We sell feed drives to builders of small lathes, routers and packing machines, and they keep asking for a motor to go with them. I want our own AC servo motor in the 130 frame: 2.0 kW, 7.7 N m at 2500 rpm, 22 N m for short accelerations, and 2800 rpm when an axis runs fast. Plan on 12,000 a year. We have our own assembly and test line, and I'll pay for tooling that earns its keep at that number. Factory cost should land near 90 dollars. All the axes are level, so nothing has to be held when the power is off.

It has to drop into existing machines. That means a 130 mm square flange, a 110 h7 pilot 5 mm high, and four 9 mm holes on a 145 circle, with M8 socket screws put in from behind. The shaft is 22 h6 with its tip 57 mm in front of the flange, a 6 x 6 x 40 key and an M6 thread in the end. Hubs are up to 45 mm long. A belt may pull 490 N sideways at mid key, with 98 N along the shaft. Keep it under 275 mm overall and 10 kg. Nothing may stick out of the 130 square except on top, where the sockets may stand up to 60 mm high, plugs not counted.

Our drive gives three phases at up to 220 V, 7.5 A continuous and 22.5 A peak, and expects eight poles and a 2500-line encoder with A, B, Z and U, V, W signals on 5 V. Customers already own the cables, which fit 28 mm circular sockets with 4 and 15 pins. Slow feeds must be smooth. It runs all day in 40 °C air with no fan, bolted to a 400 x 400 x 20 aluminium plate, within class B temperatures. It gets coolant and swarf, so IP65 with the plugs in or out, and it must pass a 1500 V test. A fitter should be able to change the encoder without taking the motor apart.

The designer's answer:

**What the numbers ask for**

7.7 N m at 2500 rpm (262 rad/s) is 2.0 kW. The worst shaft load is the belt: 490 N at mid key, 34.5 mm in front of the flange. The flange, shaft end, sockets and drive are fixed. The open questions are how to get the torque into 275 mm, how to lose the heat without a fan, and how to keep coolant out.

**Magnets decide the length**

Ferrite magnets would suit the cost. Their remanence is about a third of neodymium's, so the 60 mm stack would grow to some 180 mm and the motor from 249 to about 370 mm. I use neodymium: sixteen bought arcs, 3.45 thick, on a 70 mm core.

The rotor is 77 mm over the magnets and 77.6 over a glass band that backs up their bond. The stator bore is 78.6, which leaves 0.5 mm of running clearance all round.

**Twelve coils, one to a tooth**

A distributed winding needs long crossing end turns, which heat up without making torque. One coil on each of twelve teeth has end turns that stand at most 10 mm beyond the stack: a 3.6 mm insulating saddle plus 4.1 mm of wire, which grows to 6.4 mm where the slot is widest. A needle can wind it in place.

Each coil has 36 turns of 1.0 mm wire, and four in series make a phase. I estimate 70 V per 1000 rpm between leads, and 0.55 ohm and 3.3 mH a phase. Cold torque at 7.5 A is then √3 x 70 x 7.5 / 104.7 = 8.7 N m. Magnets at 100 °C lose about 9 percent, which leaves 7.9.

At 2800 rpm and 7.5 A the motor needs √3 x √((113 + 4)² + 29²) = 209 V, inside the drive's 220. More turns would give more torque per ampere but use up that margin.

**Smooth slow feed from one die**

Twelve teeth and eight poles cog 24 times a turn, every 15 degrees. Two rows of magnets set 7.5 degrees apart cancel the main part of that. Two different rotor sheets would need two dies. Instead, a tongue in the sheet's bore stands 3.75 degrees off a pole, and the second row of 60 sheets is turned over. The cost aim settles this.

**A housing that leaves room for the bolts**

A plain square housing would cover the mounting screws. I use a cross with 84 mm arms round a 129 mm tube. The bolt axis is then 8 mm from the tube, so a 13 mm M8 head clears it by 1.5 mm.

The section is the same all along, so it can be extruded in 6063-T6. A die casting with 1 degree of draft would taper 2.1 mm a side over 120 mm, all to be machined out of the bore, and its tool costs far more. The extrusion also gives deep cooling grooves for nothing. Iron castings lose on mass: the aluminium frame parts weigh about 1.9 kg, and in iron they would add some 3 kg to an 8.5 kg motor.

The bore steps up toward the rear: 118.5 for the front shield, 120 for the stator, 121 for the rear shield. One pass from the rear cuts all three on one axis, which the 0.5 mm rotor clearance needs.

**Getting the heat out**

Hot copper loses about 125 W at the rated point (3 x 7.5² x 0.74 ohm), and the iron some 40 W. The stator is bonded into its seat at 130 °C. Aluminium outgrows steel there by 120 x 11e-6 x 110 = 0.15 mm, so the housing grips the stack at every lower temperature. Filled epoxy round the end turns and through the slots carries heat to the housing, and the fins and flange pass it on. I estimate 107 to 116 °C in the winding.

**Shaft and bearings**

The front bearing is a 6305, centred 13.5 mm behind the flange face; the rear is a 6204, 114.5 mm further back. The belt puts 490 x 162.5 / 114.5 = 695 N on the front one, against a rating of about 22 kN, and 205 N on the rear.

The front bearing locates the shaft both ways, between shoulders, a circlip and a screwed steel plate. The rear one slides against a wave washer, so that heat cannot load the pair. An O-ring in its seat stops the outer ring from creeping.

The shaft is C45. At the key, taking only an 18.5 mm round as sound, 22 N m gives about 18 MPa in shear. The belt adds about 16 MPa in bending at the key's inner end (490 N x 20 mm). The last 7 mm in front of the flange is a 24.96 mm seal track, which leaves 50 mm for hubs.

**Keeping coolant out**

A lip seal runs on the shaft with its open side outward. O-rings seal the two shields and the encoder cover. Flat gaskets 2 mm thick are squeezed to 1.6, where metal meets metal, so a fitter cannot crush them. The pedestal's screws sit inside its gasket and need no seals. Each socket's gasket is one nitrile moulding with its dust cap and tether: one part to make and fit, and no cap to lose.

**Wires that can be assembled**

Twenty-four coil ends go on pins in the rear insulator. A four-layer ring board drops over them and joins the phases and star point, which replaces hand splicing.

The power leads are soldered to the socket on the bench and end in a keyed plug, which passes through a grommet to a header on the board. They need about 75 mm to let the socket tip aside, but the straight run is 35. Folding the spare length upright would add some 20 mm of height and break the 60 mm limit, so the leads lie in flat loops inside a 27.2 mm pedestal. Earth has its own lug, screw and bare spot on the housing.

**An encoder that must come off**

The encoder is bought, with its own bearing. Its hub sits on a 1:10 taper drawn up by one M4 screw, and a slotted flat spring stops its body from turning while it follows the shaft. The taper still grips when that screw is out, so the screw's hole in the hub is tapped M5. An M5 x 20 screw, run in against a loose 3 x 12 pin in the shaft's end, jacks the hub off. Slack wires let the cover be laid aside.

**Process by family**

Shields, cover and pedestal are A380 die castings with cored pockets, machined only at fits, joints and screw holes. Both laminations are stamped, end insulators moulded, and slot liners and wedges cut from polyester film. Bearings, seals, sockets, magnets and encoder are bought.

**Order of work**

Weld the stack, insulate, wind, bond it in from the rear and pot it. Solder on the board. Build the rotor into the front shield and guide both into the housing. Fit the pedestal and power socket, pushing the plug home through the open rear. Then come the rear shield, the encoder, set to zero with direct current holding the rotor, and the cover. Service runs backwards from the cover.

**Check against the brief**

- 7.7 N m at 2500 rpm: to be tested, and likely missed. Iron drag takes 40 / 262 = 0.15 of the 7.9, which leaves a thin margin of 0.05 for the seal and bearings, and they usually take more. A 37th turn on each coil would give 8.1, at 215 V for 2800 rpm and 220 V for the peak at 2200.
- 22 N m peak: to be tested up to 2200 rpm, missed at 2500. Three times 7.9 is 23.7 with hot magnets, less what saturation takes. At 22.5 A the voltage reaches 212 V at 2200 rpm and about 238 V at 2500, so full peak torque is missed at rated speed. Two turns fewer a coil would bring that down to about 220 V, but leave only 7.9 x 34 / 36 = 7.5 N m at 7.5 A. So a question to the buyer: is it enough to have 22 N m up to 2200 rpm, and less from there to 2500?
- 2800 rpm: to be tested. I calculate 209 V at 7.5 A, only 5 percent inside the drive's 220.
- 490 N and 98 N: met by calculation. With 98 N and the washer's 100 N along the shaft, the front bearing's load counts as 0.56 x 695 + 2.2 x 198 = 825 N. That gives (22,000 / 825)³ million turns, over 100,000 h at 2500 rpm. Fourfold notch stress at the key, √(64² + 3 x 72²) = 140 MPa, compares with about 300 in fatigue; the circlip groove sees less.
- Flange, M8 access, shaft end and 45 mm hubs: met, with a 130 square, 110 x 5 pilot, 9 mm holes on 145, 1.5 mm beside the M8 heads, a 22 x 57 shaft and 50 mm for hubs.
- Length: met, 249 mm of 275. Height over the square: met, 53.3 mm of 60 with caps; nothing leaves the square on its other sides. Mass: met, 8.5 kg of 10.
- Drive signals and poles: met, with 2500 lines, A, B, Z, U, V, W and eight poles. Cables: the sockets fit, but their pin order must still be compared.
- Smooth slow feed: to be tested.
- Class B in 40 °C air: to be tested. The encoder may reach about 100 °C, so it is ordered in a grade for 105, a margin the same test must show, and the socket gaskets about 90.
- IP65 and 1500 V: to be tested.
- Encoder change: met. It is reached by four cover screws, and the M5 thread in its hub frees it from the taper. The zero must be set again.
- 12,000 a year: not shown. The dies and moulds suit it, but winding and curing times must be set against some 48 motors a day.
- 90 dollars: not costed. The extruded housing, single rotor die, ring board and combined cap and gasket serve it. Parts, labour and tool payback must be added up before tooling is ordered.

design.py (build123d, millimetres) builds the pieces and their assembly, and ends with product, the parts list, where each made piece names the folder of its shop programs. Its other words: bodies: what moves as one, the first standing still; joins: how the copies of a body hold; joints: a tree, each at 0 in the pose drawn; flexible: thin and springy; cables: drawn only; order: each copy with the way it comes from, and how far; show: about six seconds of the product at work; stands: false if it is held, hung or bolted down; mounted: what a wall, door or bench holds; in_place: wound, tied or threaded where it sits; yearly: how many are made in a year; spec: the ratings, loads, sizes and flows of such a product; drives: what moves each axis; tools: tool points with their payload. Part 1 of 2:

FILE: design.py
"""130ST AC servo motor: 220 V, 7.5 A, 2.0 kW, 7.7 N m at 2500 rpm, 8 poles, 2500-line encoder."""
import functools
import math

from build123d import *

# Pieces on the motor's axis have z rearward and y up; a station (_AT) is a distance behind the mounting face.

# Frame
FRAME = 130
FLANGE_T = 14
FLANGE_CORNER = 9
HOUSING_L = 120
REAR_T = 10
COVER_L = 48
REAR_AT = FLANGE_T + HOUSING_L
COVER_AT = REAR_AT + REAR_T
STOCK = 0.5  # on the machined faces of castings
LEAD_IN = 0.5
DRAFT = 1
CORE_DRAFT = 2
FILLET, BLEND = 1.5, 0.6

# Mounting face, 130 frame: pilot 110 h7, four holes on a 145 circle
PILOT_D, PILOT_H = 110, 5
BOLT_CIRCLE, BOLT_HOLE, BOLT_MOUTH = 145, 9, 11
RECESS_D, RECESS_DEPTH, RECESS_SLOPE = 101, 3.5, 0.6
HUB_D = 68
FACE_RIB_W, FACE_RIB_H = 6, 2.7
SHIELD_SCREW = (34.5, 58)
FRONT_COUNTERBORE, FRONT_SCREW_SEAT = 11, 7
SHIELD_SCREW_HOLE, FRONT_SCREW_L = 5.5, 20
REAR_COUNTERBORE, REAR_SCREW_SEAT, REAR_SCREW_L = 10, 4.5, 16

# Inside of the shields
FRONT_REGISTER_D, FRONT_SPIGOT_BORE = 118.5, 113  # under the stator's seat, so that one pass from the rear bores all three
REGISTER_D, SPIGOT_L, SPIGOT_BORE = 121, 6, 115.5
SPIGOT_PLAY = 0.08  # H7/f7
CORD, GLAND_W, GLAND_DEPTH, GLAND_FROM = 1.5, 2, 1.2, 1.8  # O-ring grooves
WEB_T, RIB_T, BOSS_WALL = 4.5, 3, 4
FRONT_BEARING, FRONT_BEARING_AT = (25, 62, 17), 5  # 6305
REAR_BEARING, REAR_BEARING_AT = (20, 47, 14), 121  # 6204
SLIDE_PLAY = 0.02  # the rear bearing floats
CREEP_RING_AT = REAR_BEARING_AT + REAR_BEARING[2] / 2  # an O-ring in its seat keeps its outer ring from creeping
SHOULDER_H, RELIEF, SEAL_BOSS_D = 3.2, 1, 46
WAVE_GAP, WAVE_FREE, WAVE_DRAWN_IN = 2.5, 4.5, 0.3
SEAL, SEAL_AT, SEAL_LIP_D = (25, 40, 7), -4.5, 36  # DIN 3760
RETAINER_AT = FRONT_BEARING_AT + FRONT_BEARING[2]
FRONT_BOSS_END = RETAINER_AT - 0.2  # the bearing stands proud, so that the retainer clamps it
RETAINER_D, RETAINER_BORE, RETAINER_T, RETAINER_CIRCLE = 90, 53, 4, 73
RETAINER_SCREW_L, RETAINER_TAP_DEPTH, LUG_D, COVER_LUG_D = 12, 10, 8, 8.5
RIM_T, BOLT_BOSS_D, SCREW_BOSS_D = 2.2, 16, 15  # round the pockets that keep the shields' walls even
REAR_SHAFT_HOLE = 19
REAR_INSET = 0.5
WAVE_SEAT = REAR_BEARING_AT + REAR_BEARING[2] + WAVE_GAP - REAR_AT
REAR_BOSS_END = REAR_BEARING_AT - REAR_AT
COVER_TAP_DEPTH, POST_TAP_DEPTH = 8.5, 6.5

# Housing
ARM_W, TUBE_D = 84, 129
FIN_PITCH, GROOVE_W, OUTER_GROOVE = 5, 3.3, 37
TOP_GROOVES, SIDE_GROOVES = 3, 6
GROOVE_ROOT_D, GROOVE_DEEPEST, GROOVE_AT_SCREW = 127, 9.5, 2.2
FLUTES, FLUTE_W, FLUTE_DEPTH = (54, 58, 62), 2.4, 0.8
FIN_ROUND, GROOVE_ROUND = 0.4, 0.8
EXTRUDED_BORE, REGISTER_L = 117.5, 6.5
SEAT_RELIEF = (1.5, 0.4)  # width and depth at the stator's shoulder
SHIELD_TAP_DEPTH = 15
LEAD_HOLE, LEAD_HOLE_AT, EARTH_AT = (17, 10), 120.5, 104.5  # the phase plug passes through the grommet
LABEL, LABEL_CORNER, LABEL_T, LABEL_AT = (32, 51), 4, 0.2, 54.5

# Stator: 12 teeth with a coil each, four coils in series a phase, star connected; 70 V per 1000 rpm and 1.1 ohm between leads, 3.3 mH a phase
STATOR_D, STATOR_BORE, STATOR_PLAY = 120, 78.6, 0.06
STACK_AT, STACK_L, SHEET_T = 39, 60, 0.5
SHEETS = round(STACK_L / SHEET_T)
TEETH, TOOTH_W, TOOTH_ROOT = 12, 11.5, 51.5
WEDGE_SEAT, SLOT_MOUTH, SLOT_ROUND = 41.5, 3, 0.5
HALF_PITCH = 180 / TEETH
PIN_CIRCLE, PIN_HOLE, WELD_NOTCH = 111, 3, 3
# The liner's lips turn under the tooth tips and lap the wedge by 3; it stands 2.5 out of the stack.
LINER_T, LINER_BEND, LINER_MOUTH, LINER_OVER = 0.25, 0.3, 3.2, 2.5
WEDGE_W, WEDGE_T, WEDGE_OVER, WEDGE_AT = 9.3, 0.5, 5, WEDGE_SEAT + LINER_T
INSULATOR_D, INSULATOR_T, INSULATOR_WALL, RING_H, INSULATOR_H = 117, 2, 1.6, 10.5, 13.5
SADDLE_T, SADDLE_ROUND, LEDGE_H = 3.6, 0.8, LINER_OVER + 0.2  # the saddle's ledges shut the liners in
GUARD_R, GUARD_H, GUARD_SPAN, GUARD_RIBS, RING_R = 39.8, 9, 24, 8, 54.4
PEG_D, PEG_L, BOARD_PEG_L = 2.8, 2.5, 4
COIL_FROM, COIL_BUILD, TURNS, WIRE_D = 42.5, 4.1, 36, 1  # 2.5 stays free between two coils for the winding needle
COIL_END = (54.6, 6)  # its terminal pin, along and beside the tooth
TERMINAL_D, TERMINAL_L, TERMINAL_IN, TERMINAL_BOSS_D = 1.2, 10, 4.5, 3.8
BOARD_D, BOARD_BORE, BOARD_T, TERMINAL_HOLE = 117, 54, 1.6, 1.6
FRONT_POTTING_L, REAR_POTTING_L, POTTING_BOND = 18, INSULATOR_H - 0.5, 0.02
BOARD_AT = STACK_AT + STACK_L + INSULATOR_H
PHASE_PLUG, PHASE_PLUG_R, PHASE_PITCH = (12, 5.5, 16), 34, 4
HEADER, HEADER_R, PLUG_LEVEL = (15, 12, 10.5), 30, LEAD_HOLE_AT - BOARD_AT - BOARD_T
CONTACT_D, CONTACT_IN, CONTACT_JOG, SLEEVE_D = 1.4, 7, 1.8, 2.6
PHASE_PINS = {"U": (-PHASE_PITCH, 32.5), "V": (0, 38), "W": (PHASE_PITCH, 32.5)}  # staggered for creepage
LEAD_D, LEAD_BEND, SIGNAL_D = 2.2, 6.9, 1  # 1.5 mm2 and 0.14 mm2 FEP wire
# each phase lead's loop in the pedestal: centre, height over the housing, first and last angle
LEAD_LOOPS = {"U": ((-1.5, -6), 7, 10, -230), "V": ((-8, -1), 9.5, 130, 300), "W": ((7, 5), 9.5, -80, 100)}

# Rotor: 8 poles in two skewed rows; 1.53e-3 kg m2
POLES, ROWS, SKEW = 8, 2, 7.5
ROW_SHEETS, ROW_TURNS = SHEETS // ROWS, (-SKEW / 2, SKEW / 2)
CORE_D, CORE_BORE, CORE_PRESS = 70, 30, 0.05  # on a knurled seat
POLE_RIB_W, POLE_RIB_H = 2.8, 0.8  # between the magnets
CORE_KEYWAY_W, CORE_KEYWAY_R, TONGUE_PLAY = 5, 13.6, 0.1
MAGNET_T, MAGNET_EDGE, MAGNET_SPAN, BOND = 3.45, 1.3, 40, 0.05
BAND_D = 77.6
PUTTY_D, PUTTY_H, PUTTY_R = 8, 2, 28

# Shaft: 22 h6 with key DIN 6885 A 6 x 6 x 40 and M6 x 22 in the tip
SHAFT_D, SHAFT_OUT, SHAFT_STEP_AT = 22, 57, -7
KEY_W, KEY_L, KEY_FROM_TIP, KEYWAY_DEPTH = 6, 40, 2.5, 3.5
KEY_AT = -SHAFT_OUT + KEY_FROM_TIP + KEY_L / 2
KEYWAY_W = KEY_W - 0.02  # P9
TIP_THREAD, TIP_THREAD_L = 6, 22
JOURNAL_FIT, SEAL_TRACK_D = 0.01, 24.96  # k5 under the bearings, h9 under the seal
CLIP_GROOVE_D, CLIP_GROOVE_W, CLIP_T = 23.9, 1.3, 1.2  # DIN 471
FRONT_SHOULDER_D, COLLAR_D, COLLAR_L, REAR_SHOULDER_D, NECK_D = 32, 34, 12, 27, 17
TAPER_AT, TAPER_D, TAPER_L, TAPER = 147, 9.2, 12, 0.1  # encoder taper 1:10
STUB_THREAD, STUB_THREAD_L = 4, 8
CENTRE_RIM = 0.4  # the 60 degree centres open this much over their threads

# Encoder and its cover
COVER_D, COVER_DRAFT, COVER_BODY_L, COVER_END_D, COVER_END_T = 93, 4, 43, 82, 3.5
COVER_BORE, COVER_SPIGOT_L, COVER_SPIGOT_BORE = 84, 5, 77
CHEEK_DRAFT, COVER_BOSS_D = 2, 11.5
COVER_GROOVES, COVER_GROOVE_W, COVER_GROOVE_FROM = (9.5, 14.5, 19.5, 24), 2, 3
COVER_SCREWS, COVER_SCREW_L, COVER_SCREW_HOLE = (84, 60), 50, 4.6
SEAT_H, SEAT_W, SEAT_CENTRE = 59, 41, 20.5
SPRING_AT = COVER_AT + COVER_SPIGOT_L
SPRING_T, SPRING_BORE, SPRING_WEB, SPRING_SIZE = 0.3, 17, (49, 30), (63, 44)
BLADE_W, BLADE_SPANS, PAD_D = 0.8, (34, 37), 7.2
WING_CIRCLE, WING_SWING, POST_D = 60, 8, 6.5
ENCODER_AT = SPRING_AT + SPRING_T
ENCODER_D, ENCODER_L, ENCODER_BASE, ENCODER_CIRCLE = 48, 26, 11, 40
ENCODER_HUB_D, ENCODER_SCREW_SEAT, ENCODER_DISC_AT, ENCODER_BOARD_AT = 14, 15, 14, 16.5
PLUG, PLUG_Y, PLUG_AT, PLUG_PITCH = (17, 5, 7), 14, 20.5, 2

# Sockets (28 mm circular, holes 30 apart), pedestal and dust caps
GASKET_T, GASKET_GAP = 2, 1.6
PEDESTAL_AT, PEDESTAL_W, PEDESTAL_H, PEDESTAL_CORNER = 113, 40.5, 27.2, 3
PEDESTAL_GASKET_W = 41.5
PEDESTAL_LAND, PEDESTAL_FLOOR = 32, 4.7
PEDESTAL_SCREWS, PEDESTAL_WINDOW = (25.6, 12), (19.4, 28, 4)
WELL_W, WELL_BOSS_D, SEAT_WELL_L = 34, 7.5, 24
STOP_D = 5  # collars round the socket's screws set the gasket's squeeze
SOCKET_W, SOCKET_T, SOCKET_HOLES, SOCKET_GASKET_W = 39, 3, 30, 40
SOCKET_NECK_D, SOCKET_THREAD_D, SOCKET_H = 29.5, 32, 22.5
SOCKET_BACK_D, SOCKET_BACK_L, CUP_L = 26, 5, 4
SOCKET_GASKET_BORE, SOCKET_SCREW_L, SOCKET_TAP_DEPTH = 33, 12, 9
POWER_PINS = [(0, -5.5), (5.5, 0), (0, 5.5), (-5.5, 0)]  # earth, U, V, W
SIGNAL_PINS = [(4.4 * (i - (n - 1) / 2), y) for n, y in ((3, -6.6), (4, -2.2), (5, 2.2), (3, 6.6)) for i in range(n)]
PLAIN_WASHER, WASHER_T = (3.2, 7, 0.5), 0.8
CAP_D, CAP_FROM, CAP_GRIP, LID_D, LID_T = 36, 8.5, 0.8, 39.5, 2
LID_RING, LID_RING_DEPTH = (28, 32), 0.6
TAB_W, TAB_REACH = 8, 27.5
TETHER_W, TETHER_T, TETHER_BULGE, LID_BLEND = 7, 1.5, 6.6, 3
LUG_T, LUG_REACH, LUG_H, LOCK_WASHER_T = 0.8, 6.1, 5.5, 0.5

PITCH = {3: 0.5, 4: 0.7, 5: 0.8, 6: 1.0}
CLEARANCE = {3: 3.4, 4: 4.5}


def tan(angle):
    return math.tan(math.radians(angle))


def polar(r, angle):
    return r * math.cos(math.radians(angle)), r * math.sin(math.radians(angle))


def turned(point, angle):
    c, s = polar(1, angle)
    return point[0] * c - point[1] * s, point[0] * s + point[1] * c


def pinwheel(point):
    return [turned(point, 90 * k) for k in range(4)]


def corners(w, h):
    return [(w / 2, h / 2), (-w / 2, h / 2), (-w / 2, -h / 2), (w / 2, -h / 2)]


def drill_depth(d, thread_l):
    """Full-diameter depth of the hole under a blind thread."""
    return thread_l + 3 * PITCH[d]


def outline(points, plane=Plane.XZ):
    """A closed sketch through points; a third number rounds that corner."""
    with BuildSketch(plane) as sketch:
        Polygon(*[p[:2] for p in points], align=None)
        for p in points:
            if len(p) > 2:
                fillet(sketch.vertices().sort_by_distance((*p[:2], 0))[0], p[2])
    return sketch.sketch


def is_corner(vertex, sketch):
    """Whether the sketch's outline has a kink at this vertex."""
    spot = Vector(vertex)
    a, b = (edge % end for edge in sketch.edges() for end in (0, 1) if (edge @ end - spot).length < 1e-4)
    return a.cross(b).length > 0.01


def tapped(d, thread_l):
    """Half section of a blind tapped hole that runs from the origin toward -z."""
    core, floor = (d - PITCH[d]) / 2, drill_depth(d, thread_l)
    return outline([(0, 0), (d / 2, 0), (d / 2, -thread_l), (core, -thread_l), (core, -floor), (0, -floor - core * tan(20))])


def blind_thread(d, thread_l):
    with BuildPart() as hole:
        revolve(tapped(d, thread_l), Axis.Z)
    return hole.part


def cored_lead(d, depth):
    """The tapered hole that a casting brings along for the tap drill."""
    mouth = (d - PITCH[d]) / 2
    with BuildPart() as hole:
        Cone(mouth - depth * tan(3.5), mouth, depth, align=(Align.CENTER, Align.CENTER, Align.MAX))
    return hole.part


def downward(z):
    return Plane((0, 0, z), x_dir=(1, 0, 0), z_dir=(0, 0, -1))


def spigot(d, face, way, length):
    """Outline (r, z) of a spigot with its O-ring groove, from the joint face to its end."""
    r, floor = (d - SPIGOT_PLAY) / 2, d / 2 - GLAND_DEPTH
    steps = [(r, 0), (r, GLAND_FROM), (floor, GLAND_FROM), (floor, GLAND_FROM + GLAND_W), (r, GLAND_FROM + GLAND_W), (r, length - LEAD_IN), (r - LEAD_IN, length)]
    return [(x, face + way * z) for x, z in steps]


# ---------------------------------------------------------------- frame

def flange_pockets(depth):
    """Seen from behind the flange: all that lies between rim, spigot, bosses and their ribs."""
    with BuildPart() as pockets:
        with BuildSketch() as plan:
            RectangleRounded(FRAME - 2 * RIM_T, FRAME - 2 * RIM_T, FLANGE_CORNER - RIM_T)
            Circle(FRONT_REGISTER_D / 2 + 0.8, mode=Mode.SUBTRACT)
            Rectangle(FRAME, 20, mode=Mode.SUBTRACT)
            Rectangle(20, FRAME, mode=Mode.SUBTRACT)
            with Locations(*[(x, -y) for x, y in pinwheel(SHIELD_SCREW)]):
                Circle(SCREW_BOSS_D / 2, mode=Mode.SUBTRACT)
            with PolarLocations(BOLT_CIRCLE / 2, 4, 45):
                Circle(BOLT_BOSS_D / 2, mode=Mode.SUBTRACT)
                Rectangle(FLANGE_T, RIB_T, align=(Align.MAX, Align.CENTER), mode=Mode.SUBTRACT)
            fillet(plan.vertices().filter_by(lambda v: is_corner(v, plan.sketch_local)), 0.8)
        extrude(amount=depth, taper=CORE_DRAFT)
    return pockets.part


@functools.cache
def front_shield_casting():
    floor, back, end = RECESS_DEPTH - PILOT_H, RECESS_DEPTH - PILOT_H + WEB_T, FRONT_BOSS_END + STOCK
    seat, boss, ring = FRONT_BEARING[1] / 2, FRONT_BEARING[1] / 2 + BOSS_WALL, FRONT_SPIGOT_BORE / 2
    lean, lip, spigot_end = (end - back) * tan(CORE_DRAFT), SEAL_AT + SEAL[2] - STOCK, FLANGE_T + SPIGOT_L + STOCK
    with BuildPart() as casting:
        with BuildSketch(Plane.XY.offset(-STOCK)):
            RectangleRounded(FRAME, FRAME, FLANGE_CORNER)
        extrude(amount=FLANGE_T + 2 * STOCK, taper=DRAFT)
        Cylinder(ring + 1, 3 * FLANGE_T, mode=Mode.SUBTRACT)
        revolve(outline([
            (SEAL[1] / 2 - 0.25, -PILOT_H), (HUB_D / 2, -PILOT_H, 0.5), (HUB_D / 2 + RECESS_SLOPE, floor, 0.8),
            (RECESS_D / 2 - RECESS_SLOPE, floor, 0.8), (RECESS_D / 2, -PILOT_H, 0.5),
            (PILOT_D / 2 + STOCK, -PILOT_H), (PILOT_D / 2 + 0.7, -STOCK), (FRONT_REGISTER_D / 2 + 0.7, -STOCK),
            (FRONT_REGISTER_D / 2 + 0.7, FLANGE_T + STOCK), (FRONT_REGISTER_D / 2 + STOCK, spigot_end), (ring, spigot_end), (ring - lean, back, 1),
            (boss + lean, back, 1), (boss, end), (seat - 0.25, end), (seat - 0.8, FRONT_BEARING_AT + STOCK),
            (seat - SHOULDER_H, FRONT_BEARING_AT + STOCK), (seat - SHOULDER_H - 0.4, floor, 1),
            (SEAL_BOSS_D / 2 + 0.4, floor, 1), (SEAL_BOSS_D / 2, FRONT_BEARING_AT - RELIEF),
            (SEAL_LIP_D / 2 - 0.4, FRONT_BEARING_AT - RELIEF), (SEAL_LIP_D / 2 - 0.6, lip), (SEAL[1] / 2 - 0.7, lip)]), Axis.Z)
        # four ribs across the recess
        half, top = FACE_RIB_W / 2, floor - FACE_RIB_H
        rib = [(-half - RECESS_SLOPE, floor + STOCK), (-half, top, 0.6), (half, top, 0.6), (half + RECESS_SLOPE, floor + STOCK)]
        rib = extrude(outline(rib, Plane.YZ.offset(HUB_D / 2 - 2)), (RECESS_D - HUB_D) / 2 + 3, dir=(1, 0, 0), mode=Mode.PRIVATE)
        with PolarLocations(0, 4, 45):
            add(rib)
        fillet(casting.edges(Select.NEW), 0.5)
        # ribs behind the web, and lugs for the retainer's screws
        with BuildSketch(Plane.XY.offset(back - STOCK)):
            with PolarLocations((boss + ring) / 2, 8, 22.5):
                Rectangle(ring - boss + 1, RIB_T + 1)
        extrude(amount=FLANGE_T - back, taper=CORE_DRAFT)
        fillet(casting.edges(Select.NEW), BLEND)
        with Locations((0, 0, back - STOCK)), PolarLocations(RETAINER_CIRCLE / 2, 4):
            Cone((LUG_D + lean) / 2, LUG_D / 2, end - back + STOCK, align=(Align.CENTER, Align.CENTER, Align.MIN))
        fillet(casting.edges(Select.NEW).filter_by(lambda e: e.center().Z < end - 1), BLEND)
        with Locations((0, 0, end)), PolarLocations(RETAINER_CIRCLE / 2, 4):
            add(cored_lead(4, RETAINER_TAP_DEPTH), mode=Mode.SUBTRACT)
        # cored mounting holes, counterbores and pockets
        with BuildSketch(Plane.XY.offset(-STOCK)):
            with PolarLocations(BOLT_CIRCLE / 2, 4, 45):
                Circle(BOLT_MOUTH / 2)
        extrude(amount=FLANGE_T + 2 * STOCK, taper=5, mode=Mode.SUBTRACT)
        with BuildSketch(Plane.XY.offset(-STOCK)):
            with Locations(*pinwheel(SHIELD_SCREW)):
                Circle(FRONT_COUNTERBORE / 2)
        extrude(amount=FRONT_SCREW_SEAT + STOCK, taper=3.5, mode=Mode.SUBTRACT)
        with BuildSketch(Plane.XY.offset(FRONT_SCREW_SEAT)):
            with Locations(*pinwheel(SHIELD_SCREW)):
                Circle(SHIELD_SCREW_HOLE / 2 - 0.3)
        extrude(amount=FLANGE_T + STOCK - FRONT_SCREW_SEAT, taper=3.5, mode=Mode.SUBTRACT)
        with Locations(downward(FLANGE_T + STOCK)):
            add(flange_pockets(FLANGE_T - back), mode=Mode.SUBTRACT)
    return casting.part


def make_front_shield():
    seat, seal_end, past, inside = FRONT_BEARING[1] / 2, SEAL_AT + SEAL[2], RETAINER_AT + 1, FRONT_SPIGOT_BORE / 2 - 1
    with BuildPart() as shield:
        add(front_shield_casting())
        # mounting face and pilot
        revolve(outline([(PILOT_D / 2 - 0.3, -PILOT_H), (PILOT_D / 2, 0.3 - PILOT_H), (PILOT_D / 2, 0), (FRAME, 0), (FRAME, -PILOT_H)]), Axis.Z, mode=Mode.SUBTRACT)
        # joint face, spigot and the end of the boss
        revolve(outline([
            (FRAME, FLANGE_T), *spigot(FRONT_REGISTER_D, FLANGE_T, 1, SPIGOT_L), (inside, FLANGE_T + SPIGOT_L), (inside, FRONT_BOSS_END),
            (0, FRONT_BOSS_END), (0, past), (FRAME, past)]), Axis.Z, mode=Mode.SUBTRACT)
        # seal bore and bearing seat
        revolve(outline([
            (0, -PILOT_H), (SEAL[1] / 2 + 1, -PILOT_H), (SEAL[1] / 2, 1 - PILOT_H), (SEAL[1] / 2, seal_end), (SEAL_LIP_D / 2, seal_end), (SEAL_LIP_D / 2, FRONT_BEARING_AT),
            (seat, FRONT_BEARING_AT), (seat, FRONT_BOSS_END - LEAD_IN), (seat + LEAD_IN, FRONT_BOSS_END), (0, FRONT_BOSS_END)]), Axis.Z, mode=Mode.SUBTRACT)
        with Locations((0, 0, FLANGE_T)):
            with PolarLocations(BOLT_CIRCLE / 2, 4, 45):
                Hole(BOLT_HOLE / 2)
            with Locations(*pinwheel(SHIELD_SCREW)):
                Hole(SHIELD_SCREW_HOLE / 2)
        with Locations((0, 0, FRONT_BOSS_END)), PolarLocations(RETAINER_CIRCLE / 2, 4):
            add(blind_thread(4, RETAINER_TAP_DEPTH), mode=Mode.SUBTRACT)
    return shield.part


def groove_depth(place):
    """Grooves reach down to a circle, but stay shallow over the screw at the +x end of each arm."""
    if abs(place - SHIELD_SCREW[0]) < FIN_PITCH:
        return GROOVE_AT_SCREW
    return min(FRAME / 2 - math.sqrt((GROOVE_ROOT_D / 2) ** 2 - (abs(place) - GROOVE_W / 2) ** 2), GROOVE_DEEPEST)


def fin_grooves():
    """Three grooves each side of the top strip, six each side on the flanks and underneath."""
    arms = ((0, TOP_GROOVES), (90, SIDE_GROOVES), (180, SIDE_GROOVES), (270, SIDE_GROOVES))
    places = [(angle, side * (OUTER_GROOVE - FIN_PITCH * k)) for angle, count in arms for side in (1, -1) for k in range(count)]
    with BuildSketch() as grooves:
        for depth in {groove_depth(x) for _, x in places}:
            with Locations(*[Rot(0, 0, angle) * Pos(x, FRAME / 2) for angle, x in places if groove_depth(x) == depth]):
                RectangleRounded(GROOVE_W, 2 * depth, GROOVE_ROUND)
    return grooves.sketch


@functools.cache
def housing_profile():
    with BuildSketch() as profile:
        Rectangle(FRAME, ARM_W)
        Rectangle(ARM_W, FRAME)
        Circle(TUBE_D / 2)
        fillet(profile.vertices().filter_by(lambda v: abs(math.hypot(v.X, v.Y) - TUBE_D / 2) < 0.01), FILLET)
        add(fin_grooves(), mode=Mode.SUBTRACT)
        with PolarLocations(0, 4), Locations(*[(side * ARM_W / 2, y) for side in (1, -1) for y in FLUTES]):
            RectangleRounded(2 * FLUTE_DEPTH, FLUTE_W, FIN_ROUND, mode=Mode.SUBTRACT)
        fillet(profile.vertices().filter_by(lambda v: abs(max(abs(v.X), abs(v.Y)) - FRAME / 2) < 0.01), FIN_ROUND)
        Circle(EXTRUDED_BORE / 2, mode=Mode.SUBTRACT)
    return profile.sketch


def housing_top_holes():
    """(x, z, thread) of the tapped holes under the pedestal."""
    return [(x, PEDESTAL_AT - FLANGE_T + z, 3) for x, z in corners(*PEDESTAL_SCREWS)] + [(0, EARTH_AT - FLANGE_T, 4)]


def make_housing():
    front, register, stop, seat, (wide, deep) = FRONT_REGISTER_D / 2, REGISTER_D / 2, STACK_AT - FLANGE_T, STATOR_D / 2, SEAT_RELIEF
    with BuildPart() as housing:
        extrude(housing_profile(), HOUSING_L)
        # one stepped bore: front register, stator seat, rear register; the stator goes in from the rear, up to the shoulder
        revolve(outline([
            (0, 0), (front + LEAD_IN, 0), (front, 1), (front, stop), (seat + deep, stop), (seat + deep, stop + wide), (seat, stop + wide),
            (seat, HOUSING_L - REGISTER_L - 1), (register, HOUSING_L - REGISTER_L), (register, HOUSING_L - 1), (register + LEAD_IN, HOUSING_L),
            (0, HOUSING_L)]), Axis.Z, mode=Mode.SUBTRACT)
        with Locations(*[Location((x, y, z), (flip, 0, 0)) for z, flip in ((0, 180), (HOUSING_L, 0)) for x, y in pinwheel(SHIELD_SCREW)]):
            add(blind_thread(5, SHIELD_TAP_DEPTH), mode=Mode.SUBTRACT)
        with BuildSketch(Plane.XZ.offset(-FRAME / 2)):
            for x, z, d in housing_top_holes():
                with Locations((x, z)):
                    Circle(d / 2)
            with Locations((0, LEAD_HOLE_AT - FLANGE_T)):
                SlotOverall(*LEAD_HOLE)
        extrude(amount=FRAME / 4, mode=Mode.SUBTRACT)
    return housing.part


@functools.cache
def rear_shield_casting():
    back, top, nose = REAR_T - WEB_T, REAR_T + COVER_SPIGOT_L + STOCK, REAR_BOSS_END - STOCK
    seat, boss, ring = REAR_BEARING[1] / 2, REAR_BEARING[1] / 2 + BOSS_WALL, SPIGOT_BORE / 2
    with BuildPart() as casting:
        with BuildSketch(Plane.XY.offset(-STOCK)) as plate:
            RectangleRounded(FRAME - 2 * REAR_INSET, ARM_W - 2 * REAR_INSET, FILLET)
            RectangleRounded(ARM_W - 2 * REAR_INSET, FRAME - 2 * REAR_INSET, FILLET)
            Circle(TUBE_D / 2 - REAR_INSET / 2)
        extrude(amount=REAR_T + 2 * STOCK, taper=1.5 * DRAFT)
        Cylinder(ring + 1, 3 * REAR_T, mode=Mode.SUBTRACT)
        revolve(outline([
            (REAR_SHAFT_HOLE / 2, back), (seat - SHOULDER_H - 0.7, back), (seat - SHOULDER_H - STOCK, WAVE_SEAT - STOCK),
            (seat - 0.8, WAVE_SEAT - STOCK), (seat - 0.25, nose), (boss, nose), (boss + 0.7, back, 1),
            (ring - 0.5, back, 1), (ring, -SPIGOT_L - STOCK), (REGISTER_D / 2 + STOCK, -SPIGOT_L - STOCK),
            (REGISTER_D / 2 + 0.7, -STOCK), (REGISTER_D / 2 + 0.7, REAR_T + STOCK), (COVER_BORE / 2 + 0.7, REAR_T + STOCK),
            (COVER_BORE / 2 + STOCK, top), (COVER_SPIGOT_BORE / 2, top), (COVER_SPIGOT_BORE / 2 - STOCK, REAR_T, 1),
            (REAR_SHAFT_HOLE / 2 + 0.4, REAR_T)]), Axis.Z)
        # ribs, bosses for the cover's screws, posts for the encoder's spring
        with BuildSketch(Plane.XY.offset(back + STOCK)):
            with PolarLocations((boss + ring) / 2, 8, 22.5):
                Rectangle(ring - boss + 1, RIB_T + 0.5)
        extrude(amount=-back - STOCK - 2, taper=3)
        fillet(casting.edges(Select.NEW), BLEND)
        with BuildSketch(Plane.XY.offset(back + STOCK)):
            with Locations(*corners(*COVER_SCREWS)):
                Circle(COVER_LUG_D / 2)
        extrude(amount=-back - STOCK - 4, taper=CORE_DRAFT)
        fillet(casting.edges(Select.NEW), BLEND)
        with Locations((0, 0, REAR_T)), PolarLocations(WING_CIRCLE / 2, 2):
            Cone(POST_D / 2 + 0.3, POST_D / 2, top - REAR_T, align=(Align.CENTER, Align.CENTER, Align.MIN))
        with Locations((0, 0, REAR_T + STOCK)), Locations(*corners(*COVER_SCREWS)):
            add(cored_lead(4, COVER_TAP_DEPTH), mode=Mode.SUBTRACT)
        # a pocket in each arm keeps the walls even and sinks the screw's head
        with BuildSketch(Plane.XY.offset(REAR_T + STOCK)) as pockets:
            with PolarLocations(0, 4):
                Rectangle(FRAME / 2 - REAR_INSET - RIM_T + 0.3, ARM_W - 2 * (REAR_INSET + RIM_T - 0.3), align=(Align.MIN, Align.CENTER))
            Circle(ring + RIM_T, mode=Mode.SUBTRACT)
            fillet(pockets.vertices(), 2)
        extrude(amount=REAR_SCREW_SEAT - REAR_T, taper=CORE_DRAFT, mode=Mode.SUBTRACT)
        fillet(casting.edges(Select.LAST).group_by(Axis.Z)[0], BLEND)
    return casting.part


def make_rear_shield():
    seat, top, end = (REAR_BEARING[1] + SLIDE_PLAY) / 2, REAR_T + COVER_SPIGOT_L, REAR_BOSS_END
    with BuildPart() as shield:
        add(rear_shield_casting())
        # joint face and spigot toward the housing
        revolve(outline([(FRAME, 0), *spigot(REGISTER_D, 0, -1, SPIGOT_L), (SPIGOT_BORE / 2 - 1, -SPIGOT_L), (SPIGOT_BORE / 2 - 1, end), (FRAME, end)]), Axis.Z, mode=Mode.SUBTRACT)
        # bearing seat
        revolve(outline([
            (0, end - 1), (seat + 2 * BOSS_WALL, end - 1), (seat + 2 * BOSS_WALL, end), (seat + LEAD_IN, end), (seat, end + LEAD_IN),
            (seat, WAVE_SEAT), (0, WAVE_SEAT)]), Axis.Z, mode=Mode.SUBTRACT)
        with Locations((0, 0, CREEP_RING_AT - REAR_AT)):
            Cylinder(seat + GLAND_DEPTH, GLAND_W, mode=Mode.SUBTRACT)
        # joint face and spigot toward the cover
        revolve(outline([(FRAME, REAR_T), *spigot(COVER_BORE, REAR_T, 1, COVER_SPIGOT_L), (0, top), (0, top + 1), (FRAME, top + 1)]), Axis.Z, mode=Mode.SUBTRACT)
        with Locations((0, 0, REAR_T)):
            with Locations(*pinwheel(SHIELD_SCREW)):
                CounterBoreHole(SHIELD_SCREW_HOLE / 2, REAR_COUNTERBORE / 2, REAR_T - REAR_SCREW_SEAT)
            with Locations(*corners(*COVER_SCREWS)):
                add(blind_thread(4, COVER_TAP_DEPTH), mode=Mode.SUBTRACT)
        with Locations((0, 0, top)), PolarLocations(WING_CIRCLE / 2, 2):
            add(blind_thread(3, POST_TAP_DEPTH), mode=Mode.SUBTRACT)
    return shield.part


def socket_well(depth):
    """The opening under a socket, z pointing into it: a square with a screw boss in each corner."""
    with BuildPart() as well:
        with BuildSketch() as plan:
            Rectangle(WELL_W, WELL_W)
            with Locations(*corners(SOCKET_HOLES, SOCKET_HOLES)):
                Circle(WELL_BOSS_D / 2, mode=Mode.SUBTRACT)
            fillet(plan.vertices(), 1.2)
        extrude(amount=depth, taper=CORE_DRAFT)
    return well.part


def socket_stop():
    """A collar round a screw, on which the socket's flange lands."""
    with BuildPart() as stop:
        Cone(STOP_D / 2, STOP_D / 2 - 0.15, GASKET_GAP, align=(Align.CENTER, Align.CENTER, Align.MIN))
    return stop.part


def seat_plane(height, way=1):
    return Plane((0, height, SEAT_CENTRE), x_dir=(-1, 0, 0), z_dir=(0, way, 0))


@functools.cache
def cover_casting():
    rim, length = COVER_D / 2, COVER_BODY_L + STOCK
    with BuildPart() as casting:
        # a cheek at each side, which ends in two screw bosses
        with BuildSketch(Plane.XY.offset(-STOCK)):
            Rectangle(*COVER_SCREWS)
            with GridLocations(COVER_SCREWS[0], 0, 2, 1):
                SlotCenterToCenter(COVER_SCREWS[1], COVER_BOSS_D, rotation=90)
        extrude(amount=length, taper=CHEEK_DRAFT)
        # grooves in the cheeks, down to the cup
        with BuildSketch(Plane.XY.offset(COVER_GROOVE_FROM)):
            with Locations(*[(0, side * y) for y in COVER_GROOVES for side in (1, -1)]):
                Rectangle(FRAME, COVER_GROOVE_W)
        extrude(amount=length, taper=-0.8, mode=Mode.SUBTRACT)
        # cup with its raised end
        revolve(outline([
            (0, -STOCK), (rim, -STOCK), (rim - length * tan(COVER_DRAFT), COVER_BODY_L), (COVER_END_D / 2, COVER_BODY_L),
            (COVER_END_D / 2 - 1, COVER_L, FILLET), (0, COVER_L)]), Axis.Z)
        # socket seat, its back sloping
        with BuildSketch(Plane.XY.offset(-STOCK)):
            with Locations((0, SEAT_H)):
                Rectangle(SEAT_W, SEAT_H)
        tower = extrude(amount=length, taper=DRAFT, mode=Mode.PRIVATE)
        side = [(0, -STOCK), (SEAT_H, -STOCK), (SEAT_H, 2 * SEAT_CENTRE - STOCK), (COVER_END_D / 2, COVER_BODY_L), (0, COVER_BODY_L)]
        add(tower & extrude(outline(side, Plane.YZ), SEAT_W, both=True, mode=Mode.PRIVATE))
        with Locations(seat_plane(SEAT_H)), Locations(*corners(SOCKET_HOLES, SOCKET_HOLES)):
            add(socket_stop())
        # room for the encoder, well for the socket, cored screw holes
        revolve(outline([
            (0, -STOCK), (COVER_BORE / 2 - 0.3, -STOCK), (COVER_BORE / 2 - 2.5, COVER_BODY_L - COVER_END_T - 1, FILLET),
            (COVER_END_D / 2 - 4.5, COVER_L - COVER_END_T, FILLET), (0, COVER_L - COVER_END_T)]), Axis.Z, mode=Mode.SUBTRACT)
        with Locations(seat_plane(SEAT_H, -1)):
            add(socket_well(SEAT_WELL_L), mode=Mode.SUBTRACT)
        with Locations((0, 0, -STOCK)), Locations(*corners(*COVER_SCREWS)):
            Cone(COVER_SCREW_HOLE / 2 + length * tan(1.4), COVER_SCREW_HOLE / 2, length, align=(Align.CENTER, Align.CENTER, Align.MIN), mode=Mode.SUBTRACT)
    return casting.part


def make_encoder_cover():
    bore = COVER_BORE / 2
    with BuildPart() as cover:
        add(cover_casting())
        revolve(outline([
            (0, -1), (FRAME, -1), (FRAME, 0), (bore + LEAD_IN, 0), (bore, 1), (bore, COVER_SPIGOT_L + STOCK), (0, COVER_SPIGOT_L + STOCK)]), Axis.Z, mode=Mode.SUBTRACT)
        with Locations(seat_plane(SEAT_H + GASKET_GAP)), Locations(*corners(SOCKET_HOLES, SOCKET_HOLES)):
            add(blind_thread(3, SOCKET_TAP_DEPTH), mode=Mode.SUBTRACT)
    return cover.part


@functools.cache
def pedestal_casting():
    top = PEDESTAL_H
    with BuildPart() as casting:
        with BuildSketch(Plane.XY.offset(GASKET_GAP)):
            RectangleRounded(PEDESTAL_W, PEDESTAL_W, PEDESTAL_CORNER)
        extrude(amount=top - GASKET_GAP, taper=DRAFT)
        # the land inside the gasket sets its squeeze
        with BuildSketch(Plane.XY.offset(GASKET_GAP)):
            RectangleRounded(PEDESTAL_LAND, PEDESTAL_LAND, PEDESTAL_CORNER)
        extrude(amount=-GASKET_GAP, taper=5)
        with Locations(downward(top)):
            add(socket_well(top - PEDESTAL_FLOOR), mode=Mode.SUBTRACT)
        fillet(casting.edges(Select.LAST).group_by(Axis.Z)[0], BLEND)
        with BuildSketch():
            RectangleRounded(*PEDESTAL_WINDOW)
        extrude(amount=PEDESTAL_FLOOR, taper=-4.5, mode=Mode.SUBTRACT)
        with Locations((0, 0, top)), Locations(*corners(SOCKET_HOLES, SOCKET_HOLES)):
            add(socket_stop())
    return casting.part


def make_pedestal():
    with BuildPart() as pedestal:
        add(pedestal_casting())
        with Locations((0, 0, PEDESTAL_H + GASKET_GAP)), Locations(*corners(SOCKET_HOLES, SOCKET_HOLES)):
            add(blind_thread(3, SOCKET_TAP_DEPTH), mode=Mode.SUBTRACT)
        with Locations(*corners(*PEDESTAL_SCREWS)):
            Hole(CLEARANCE[3] / 2)
    return pedestal.part


def make_bearing_retainer():
    with BuildPart() as plate:
        with BuildSketch():
            Circle(RETAINER_D / 2)
            Circle(RETAINER_BORE / 2, mode=Mode.SUBTRACT)
            with PolarLocations(RETAINER_CIRCLE / 2, 4):
                Circle(CLEARANCE[4] / 2, mode=Mode.SUBTRACT)
        extrude(amount=RETAINER_T)
    return plate.part


def make_label():
    with BuildPart() as label:
        with BuildSketch():
            RectangleRounded(*LABEL, LABEL_CORNER)
        extrude(amount=LABEL_T)
    return label.part


def make_pedestal_gasket():
    with BuildPart() as gasket:
        with BuildSketch():
            RectangleRounded(PEDESTAL_GASKET_W, PEDESTAL_GASKET_W, PEDESTAL_CORNER)
            RectangleRounded(PEDESTAL_LAND + 1, PEDESTAL_LAND + 1, PEDESTAL_CORNER, mode=Mode.SUBTRACT)
        extrude(amount=GASKET_T)
    return gasket.part


def blended_strip(d, reach, width):
    """A disc with a round-ended strip that runs from it along x."""
    with BuildSketch() as plan:
        Circle(d / 2)
        with Locations((reach / 2, 0)):
            SlotOverall(abs(reach), width)
        fillet(plan.vertices().filter_by(lambda v: abs(math.hypot(v.X, v.Y) - d / 2) < 0.01 and abs(v.Y) > 1), LID_BLEND)
    return plan.sketch


def make_dust_cap():
    """Cap, tether and the socket's gasket are one moulding. Its origin is the underside of the socket's flange."""
    top, bore, foot = SOCKET_H + LID_T, (SOCKET_THREAD_D - CAP_GRIP) / 2, -(GASKET_GAP + TETHER_T) / 2
    with BuildPart() as cap:
        # the tether is moulded in the bow in which it sits
        with BuildSketch(Plane.XZ):
            with Locations((-SOCKET_W / 2, (top + foot) / 2)):
                Ellipse(TETHER_BULGE, (top - foot) / 2)
                Ellipse(TETHER_BULGE - TETHER_T, (top - foot) / 2 - TETHER_T, mode=Mode.SUBTRACT)
                Rectangle(2 * TETHER_BULGE, 2 * top, align=(Align.MIN, Align.CENTER), mode=Mode.SUBTRACT)
            with Locations((-SOCKET_W / 2, top)):
                Rectangle(2, TETHER_T, align=(Align.MIN, Align.MAX))
        extrude(amount=TETHER_W, both=True)
        extrude(blended_strip(LID_D - 1, -LID_D, TETHER_W), 2 * top, both=True, mode=Mode.INTERSECT)
        with BuildSketch(Plane.XY.offset(SOCKET_H)):
            add(blended_strip(LID_D, TAB_REACH, TAB_W))
        extrude(amount=LID_T)
        revolve(outline([(bore + LEAD_IN, CAP_FROM), (CAP_D / 2 - 0.2, CAP_FROM, 0.5), (CAP_D / 2, SOCKET_H), (bore, SOCKET_H), (bore, CAP_FROM + 1)]), Axis.Z)
        inner, outer = LID_RING[0] / 2, LID_RING[1] / 2
        revolve(outline([(inner, top), (inner + 0.2, top - LID_RING_DEPTH), (outer - 0.8, top - LID_RING_DEPTH), (outer, top)]), Axis.Z, mode=Mode.SUBTRACT)
        # the gasket frame goes round the socket and its four screws
        with BuildSketch(Plane.XY.offset(-(GASKET_GAP + GASKET_T) / 2)):
            RectangleRounded(SOCKET_GASKET_W, SOCKET_GASKET_W, PEDESTAL_CORNER)
            Circle(SOCKET_GASKET_BORE / 2, mode=Mode.SUBTRACT)
            with Locations(*corners(SOCKET_HOLES, SOCKET_HOLES)):
                Circle(STOP_D / 2 + 0.1, mode=Mode.SUBTRACT)
        extrude(amount=GASKET_T)
    return cap.part


# ---------------------------------------------------------------- stator

def beside_tooth(along, across):
    """A point given along and beside a tooth, in the frame of the slot next to it."""
    return turned((along, -across), HALF_PITCH)


def mirrored(points):
    return [(p[0], -p[1], *p[2:]) for p in reversed(points)]


def tooth_tip(inset=0):
    """How far along the tooth its flank meets the back of its tip, both moved into the slot by inset."""
    return (WEDGE_SEAT + inset - (TOOTH_W / 2 + inset) * polar(1, HALF_PITCH)[1]) / polar(1, HALF_PITCH)[0]


def slot_outline():
    upper = [(*beside_tooth(TOOTH_ROOT, TOOTH_W / 2), SLOT_ROUND), (*beside_tooth(tooth_tip(), TOOTH_W / 2), SLOT_ROUND),
             (WEDGE_SEAT, SLOT_MOUTH / 2, 0.3), (STATOR_BORE / 2 - 2, SLOT_MOUTH / 2, 0.3)]
    return [*mirrored(upper), (TOOTH_ROOT / polar(1, HALF_PITCH)[0], 0, SLOT_ROUND), *upper]


def make_lamination():
    with BuildPart() as sheet:
        with BuildSketch():
            Circle((STATOR_D - STATOR_PLAY) / 2)
            Circle(STATOR_BORE / 2, mode=Mode.SUBTRACT)
            with PolarLocations(0, TEETH, HALF_PITCH):
                add(outline(slot_outline(), Plane.XY), mode=Mode.SUBTRACT)
            with PolarLocations(PIN_CIRCLE / 2, 4):
                Circle(PIN_HOLE / 2, mode=Mode.SUBTRACT)
            with PolarLocations(STATOR_D / 2, 4, 2 * HALF_PITCH):
                Circle(WELD_NOTCH / 2, mode=Mode.SUBTRACT)
        extrude(amount=SHEET_T)
    return sheet.part


def make_slot_liner():
    def fold(inset, radius):
        upper = [(*beside_tooth(TOOTH_ROOT - inset, TOOTH_W / 2 + inset), radius), (*beside_tooth(tooth_tip(inset), TOOTH_W / 2 + inset), radius),
                 (WEDGE_SEAT + inset, LINER_MOUTH / 2)]
        return [*mirrored(upper), ((TOOTH_ROOT - inset) / polar(1, HALF_PITCH)[0], 0, radius), *upper]

    with BuildPart() as liner:
        extrude(outline(fold(0, LINER_BEND + LINER_T) + fold(LINER_T, LINER_BEND)[::-1], Plane.XY), STACK_L / 2 + LINER_OVER, both=True)
    return liner.part


def make_slot_wedge():
    with BuildPart() as wedge:
        with BuildSketch():
            RectangleRounded(WEDGE_W, STACK_L + 2 * WEDGE_OVER, 1)
        extrude(amount=WEDGE_T)
    return wedge.part

def insulator_tooth():
    """A saddle for the coil, with a ledge over the end of each liner, and a guard whose ribs keep the turns clear of the wedges."""
    half, ledge, long = TOOTH_W / 2, TOOTH_W / 2 + LINER_T, TOOTH_ROOT - LINER_T - COIL_FROM
    with BuildPart() as tooth:
        saddle = [(-half, 0), (half, 0), (half, SADDLE_T, SADDLE_ROUND), (-half, SADDLE_T, SADDLE_ROUND)]
        extrude(outline(saddle, Plane.YZ.offset(GUARD_R + 0.4)), TOOTH_ROOT - GUARD_R, dir=(1, 0, 0))
        ledges = [(-ledge, LEDGE_H), (ledge, LEDGE_H), (ledge, SADDLE_T, SADDLE_ROUND), (-ledge, SADDLE_T, SADDLE_ROUND)]
        extrude(outline(ledges, Plane.YZ.offset(COIL_FROM)), long, dir=(1, 0, 0))
        guard = outline([(GUARD_R, 0), (GUARD_R + INSULATOR_WALL, 0), (GUARD_R + INSULATOR_WALL - 0.2, GUARD_H), (GUARD_R + 0.2, GUARD_H)])
        revolve(guard.rotate(Axis.Z, -GUARD_SPAN / 2), Axis.Z, GUARD_SPAN)
        with BuildSketch(Plane.XY.offset(SADDLE_T)):
            with Locations((COIL_FROM, 0)), GridLocations(0, GUARD_RIBS, 1, 2):
                Rectangle(COIL_FROM - GUARD_R - 0.6, 1.2, align=(Align.MAX, Align.CENTER))
        extrude(amount=GUARD_H - SADDLE_T, taper=DRAFT)
        # cored from below
        with BuildSketch():
            with Locations((COIL_FROM + long / 2, 0)):
                RectangleRounded(long - 1, TOOTH_W - 2 * INSULATOR_WALL, 1)
        extrude(amount=SADDLE_T - INSULATOR_WALL, taper=CORE_DRAFT, mode=Mode.SUBTRACT)
    return tooth.part


@functools.cache
def make_end_insulator():
    base = (Align.CENTER, Align.CENTER, Align.MIN)
    with BuildPart() as insulator:
        with BuildSketch():
            Circle(INSULATOR_D / 2)
            RegularPolygon(TOOTH_ROOT, TEETH, major_radius=False, rotation=HALF_PITCH, mode=Mode.SUBTRACT)
        extrude(amount=INSULATOR_T)
        # the outer wall keeps the end turns off the housing
        lean = RING_H * tan(DRAFT)
        revolve(outline([(RING_R, 0), (RING_R + INSULATOR_WALL + lean, 0), (RING_R + INSULATOR_WALL, RING_H), (RING_R + lean, RING_H)]), Axis.Z)
        with PolarLocations(0, TEETH):
            add(insulator_tooth())
        # a boss in the wall for each terminal pin; those of the front copy stay empty
        with Locations(*terminals()):
            Cone(TERMINAL_BOSS_D / 2 + lean, TERMINAL_BOSS_D / 2, RING_H, align=base)
            with Locations((0, 0, RING_H - TERMINAL_IN)):
                Cylinder(TERMINAL_D / 2, TERMINAL_IN, align=base, mode=Mode.SUBTRACT)
        # four posts, whose pegs go into the stack below, and into the board above before the pins do
        with PolarLocations(PIN_CIRCLE / 2, 4):
            Cone(PEG_D / 2 + 0.8, PEG_D / 2 + 0.6, INSULATOR_H, align=base)
            Cone(PEG_D / 2 - 0.1, PEG_D / 2, PEG_L, align=(Align.CENTER, Align.CENTER, Align.MAX))
            with Locations((0, 0, INSULATOR_H)):
                add(board_peg())
    return insulator.part


def board_peg():
    r = PEG_D / 2
    with BuildPart() as peg:
        revolve(outline([(0, 0), (r, 0), (r - 0.05, BOARD_PEG_L - 1), (r - LEAD_IN, BOARD_PEG_L), (0, BOARD_PEG_L)]), Axis.Z)
    return peg.part


def make_terminal_pin():
    with BuildPart() as pin:
        Cylinder(TERMINAL_D / 2, TERMINAL_L, align=(Align.CENTER, Align.CENTER, Align.MIN))
        chamfer(pin.edges().filter_by(GeomType.CIRCLE), 0.35)
    return pin.part


def coil_envelope():
    """The outside of the turns round the tooth on +x; they fill half of each slot."""
    with BuildPart() as envelope:
        with BuildSketch(Plane.YZ.offset(COIL_FROM)):
            RectangleRounded(TOOTH_W + 2 * (LINER_T + COIL_BUILD), STACK_L + 2 * (SADDLE_T + COIL_BUILD), COIL_BUILD + SADDLE_ROUND)
        extrude(amount=TOOTH_ROOT - LINER_T - COIL_FROM, taper=-HALF_PITCH)
    return envelope.part


def wire_end():
    """From the end turns up to a terminal pin on the z axis, and twice round it; z = 0 is the middle of the stack."""
    wrap = STACK_L / 2 + RING_H + 0.1
    start, end = Vector(-5, 0, wrap - 2), Vector(-TERMINAL_D, 0, wrap + 1.3)
    with BuildPart() as wire:
        with BuildSketch(Plane(start, z_dir=end - start)):
            Circle(WIRE_D / 2)
        extrude(amount=(end - start).length)
        with Locations((0, 0, wrap)):
            add(make_ring(TERMINAL_D + 0.04, TERMINAL_D + 2 * WIRE_D, 2 * WIRE_D))
    return wire.part


def make_coil():
    """The turns round one tooth as one body, with both wire ends"""
    with BuildPart() as coil:
        add(coil_envelope())
        with BuildSketch(Plane.YZ):
            RectangleRounded(TOOTH_W + 2 * LINER_T, STACK_L + 2 * SADDLE_T, SADDLE_ROUND)
        extrude(amount=TOOTH_ROOT, mode=Mode.SUBTRACT)
        chamfer(coil.faces().sort_by(Axis.X)[-1].outer_wire().edges(), 0.5)
        with Locations(*coil_ends(0)):
            add(wire_end())
    return coil.part


def make_potting():
    """Resin round the end turns and through the slots; z = 0 is the middle of the stack.
    A mandrel shuts the housing from the front and is drawn out that way; the resin is poured at the open rear, to just under the board's posts."""
    bore, half, clear = STATOR_BORE / 2, STACK_L / 2, RETAINER_D / 2 + 2
    front = [(FRONT_REGISTER_D / 2 - POTTING_BOND, z) for z in (0, FRONT_POTTING_L)] + [(clear + 0.5, FRONT_POTTING_L), (clear, GUARD_H + 2), (bore, GUARD_H + 1)]
    rear = [(STATOR_D / 2 - POTTING_BOND, z) for z in (0, REAR_POTTING_L)] + [(bore, REAR_POTTING_L)]
    channel = beside_tooth(COIL_FROM - 0.05, TOOTH_W / 2 + LINER_T + COIL_BUILD + 0.05)
    slot = [(TOOTH_ROOT + 1, channel[1]), channel, beside_tooth(COIL_FROM - 0.05, TOOTH_W / 2 + 2 * LINER_T), (WEDGE_AT + WEDGE_T, WEDGE_W / 2)]
    with BuildPart() as resin:
        for way, outside in ((-1, front), (1, rear)):
            ring = [(bore, SADDLE_T), (RING_R + 0.5, SADDLE_T), (RING_R + 0.5, 0), *outside]
            revolve(outline([(x, way * (half + z)) for x, z in ring]), Axis.Z)
        # in each slot, behind the wedge and between the coils
        with BuildSketch():
            with PolarLocations(0, TEETH, HALF_PITCH):
                add(outline(mirrored(slot) + slot, Plane.XY))
        extrude(amount=half + SADDLE_T + 1, both=True)
        # what stands in it: coils, wedges, insulators, wire ends and their pins
        with PolarLocations(0, TEETH):
            add(coil_envelope(), mode=Mode.SUBTRACT)
        with PolarLocations(0, TEETH, HALF_PITCH), Locations(Plane.YZ.offset(WEDGE_AT)):
            add(make_slot_wedge(), mode=Mode.SUBTRACT)
        with Locations(downward(-half), Plane.XY.offset(half)):
            add(make_end_insulator(), mode=Mode.SUBTRACT)
        with Locations(*[Pos(*at, half + RING_H - TERMINAL_IN) for at in terminals()]):
            Cylinder(TERMINAL_D / 2 + 0.05, TERMINAL_L, align=(Align.CENTER, Align.CENTER, Align.MIN), mode=Mode.SUBTRACT)
        with PolarLocations(0, TEETH), Locations(*coil_ends(0)):
            add(wire_end(), mode=Mode.SUBTRACT)
    return resin.part


def coil_ends(k):
    """The pins at the start and the finish of coil k."""
    return [turned((COIL_END[0], side * COIL_END[1]), 2 * HALF_PITCH * k) for side in (-1, 1)]


def terminals():
    return [end for k in range(TEETH) for end in coil_ends(k)]


def make_winding_board():
    with BuildPart() as board:
        with BuildSketch():
            Circle(BOARD_D / 2)
            Circle(BOARD_BORE / 2, mode=Mode.SUBTRACT)
            with PolarLocations(PIN_CIRCLE / 2, 4):
                Circle(PIN_HOLE / 2, mode=Mode.SUBTRACT)
            with Locations(*terminals(), *PHASE_PINS.values()):
                Circle(TERMINAL_HOLE / 2, mode=Mode.SUBTRACT)
        extrude(amount=BOARD_T)
    return board.part


def phase_plug_body():
    wide, thick, long = PHASE_PLUG
    with BuildPart() as plug:
        with BuildSketch():
            RectangleRounded(wide, thick, 1)
            with Locations((0, thick / 2)):
                Rectangle(3, 1.2)  # key and latch
        extrude(amount=long)
        chamfer(plug.faces().sort_by(Axis.Z)[0].edges(), 0.3)
    return plug.part


def make_phase_plug():
    with BuildPart() as plug:
        add(phase_plug_body())
        with GridLocations(PHASE_PITCH, 0, len(PHASE_PINS), 1):
            Hole(SLEEVE_D / 2)
    return plug.part


def make_header_pin(phase):
    """From its pad up the header's back wall and into the plug; the middle one first runs back under the plug."""
    pad, back, tail = PHASE_PINS[phase][1], PHASE_PINS["U"][1], -BOARD_T - 1
    jog = [(pad, CONTACT_JOG), (back, CONTACT_JOG)] if pad > back else []
    with BuildPart() as pin:
        with BuildLine(Plane.YZ) as path:
            FilletPolyline((pad, tail), *jog, (back, PLUG_LEVEL), (PHASE_PLUG_R + CONTACT_IN, PLUG_LEVEL), radius=1)
        with BuildSketch(Plane.XY.offset(tail)):
            with Locations((0, pad)):
                Circle(CONTACT_D / 2)
        sweep(path=path.line)
    return pin.part


def make_phase_header():
    """It lies on the board with its mouth toward the hole in the housing; its origin is on the motor's axis."""
    with BuildPart() as header:
        with Locations((0, HEADER_R)):
            Box(*HEADER, align=(Align.CENTER, Align.MIN, Align.MIN))
        with Locations(Plane((0, PHASE_PLUG_R, PLUG_LEVEL), x_dir=(-1, 0, 0), z_dir=(0, 1, 0))):
            add(phase_plug_body(), mode=Mode.SUBTRACT)
        for phase, (x, _) in PHASE_PINS.items():
            with Locations((x, 0)):
                add(make_header_pin(phase), mode=Mode.SUBTRACT)
    return header.part


# ---------------------------------------------------------------- rotor

def shaft_lands():
    """The outline (r, z) of each land, from the tip to the encoder's taper."""
    def land(d, start, stop, lead_in=None):
        first = [(d / 2 - LEAD_IN, start), (d / 2, start + LEAD_IN)] if lead_in == "front" else [(d / 2, start)]
        last = [(d / 2, stop - LEAD_IN), (d / 2 - LEAD_IN, stop)] if lead_in == "rear" else [(d / 2, stop)]
        return first + last

    groove, collar, rear_end = FRONT_BEARING_AT - CLIP_GROOVE_W, STACK_AT - COLLAR_L, REAR_BEARING_AT + REAR_BEARING[2]
    return {
        "output": land(SHAFT_D, -SHAFT_OUT, SHAFT_STEP_AT, "front"),
        "seal track": land(SEAL_TRACK_D, SHAFT_STEP_AT, groove, "front"),
        "circlip groove": land(CLIP_GROOVE_D, groove, FRONT_BEARING_AT),
        "front journal": land(FRONT_BEARING[0] + JOURNAL_FIT, FRONT_BEARING_AT, RETAINER_AT),
        "front shoulder": land(FRONT_SHOULDER_D, RETAINER_AT, collar, "front"),
        "collar": land(COLLAR_D, collar, STACK_AT, "front"),
        "core seat": land(CORE_BORE + CORE_PRESS, STACK_AT, STACK_AT + STACK_L, "rear"),
        "rear shoulder": land(REAR_SHOULDER_D, STACK_AT + STACK_L, REAR_BEARING_AT, "rear"),
        "rear journal": land(REAR_BEARING[0] + JOURNAL_FIT, REAR_BEARING_AT, rear_end, "rear"),
        "neck": land(NECK_D, rear_end, TAPER_AT - 1, "rear"),
        "taper": [((TAPER_D + TAPER) / 2, TAPER_AT - 1), ((TAPER_D - TAPER * TAPER_L) / 2, TAPER_AT + TAPER_L)],
    }


def make_shaft():
    end = TAPER_AT + TAPER_L
    with BuildPart() as shaft:
        revolve(outline([(0, -SHAFT_OUT), *(p for land in shaft_lands().values() for p in land), (0, end)]), Axis.Z)
        with BuildSketch(Plane.XZ.offset(SHAFT_D / 2 - KEYWAY_DEPTH)):
            with Locations((0, KEY_AT)):
                SlotOverall(KEY_L, KEYWAY_W, rotation=90)
        extrude(amount=KEY_W, mode=Mode.SUBTRACT)
        # keyway for the tongues of the rotor's laminations
        with BuildSketch(Plane.XZ.offset(CORE_KEYWAY_R)):
            with Locations((0, STACK_AT + STACK_L / 2)):
                SlotCenterToCenter(STACK_L, CORE_KEYWAY_W, rotation=90)
        extrude(amount=KEY_W, mode=Mode.SUBTRACT)
        for face, d, length in ((downward(-SHAFT_OUT), TIP_THREAD, TIP_THREAD_L), (Plane.XY.offset(end), STUB_THREAD, STUB_THREAD_L)):
            with Locations(face):
                add(blind_thread(d, length), mode=Mode.SUBTRACT)
                CounterSinkHole(d / 2, (d + CENTRE_RIM) / 2, depth=1, counter_sink_angle=60)
    return shaft.part


def make_rotor_lamination():
    """Ribs locate the magnets. The tongue stands half the skew off a pole, so that the row which is turned over lies the whole skew from the other."""
    with BuildPart() as sheet:
        with BuildSketch() as plan:
            Circle(CORE_D / 2)
            with PolarLocations(CORE_D / 2, POLES, ROW_TURNS[0] + 180 / POLES):
                Rectangle(2 * POLE_RIB_H, POLE_RIB_W)
            Circle(CORE_BORE / 2, mode=Mode.SUBTRACT)
            with Locations((0, -CORE_KEYWAY_R - TONGUE_PLAY)):
                Rectangle(CORE_KEYWAY_W - TONGUE_PLAY, CORE_KEYWAY_W, align=(Align.CENTER, Align.MAX))
            fillet(plan.vertices().filter_by(lambda v: is_corner(v, plan.sketch_local) and abs(math.hypot(v.X, v.Y) - CORE_BORE / 2) > 0.01), SHEET_T / 2)
        extrude(amount=SHEET_T)
    return sheet.part


def magnet_section():
    seat, half = CORE_D / 2 + BOND, MAGNET_SPAN / 2
    with BuildSketch() as section:
        with BuildLine():
            inner = ThreePointArc(polar(seat, -half), (seat, 0), polar(seat, half))
            outer = ThreePointArc(polar(seat + MAGNET_EDGE, -half), (seat + MAGNET_T, 0), polar(seat + MAGNET_EDGE, half))
            Line(inner @ 0, outer @ 0)
            Line(inner @ 1, outer @ 1)
        make_face()
    return section.sketch


def make_magnet():
    with BuildPart() as magnet:
        extrude(magnet_section(), STACK_L / ROWS, dir=(0, 0, 1))
    return magnet.part


def make_magnet_band():
    """Glass yarn in epoxy, which also fills the gaps between the poles."""
    with BuildPart() as band:
        for row in range(ROWS):
            with BuildSketch(Plane.XY.offset(row * STACK_L / ROWS)):
                Circle(BAND_D / 2)
                Circle(CORE_D / 2 + POLE_RIB_H + BOND, mode=Mode.SUBTRACT)
                with PolarLocations(0, POLES, ROW_TURNS[row]):
                    add(magnet_section(), mode=Mode.SUBTRACT)
            extrude(amount=STACK_L / ROWS)
    return band.part
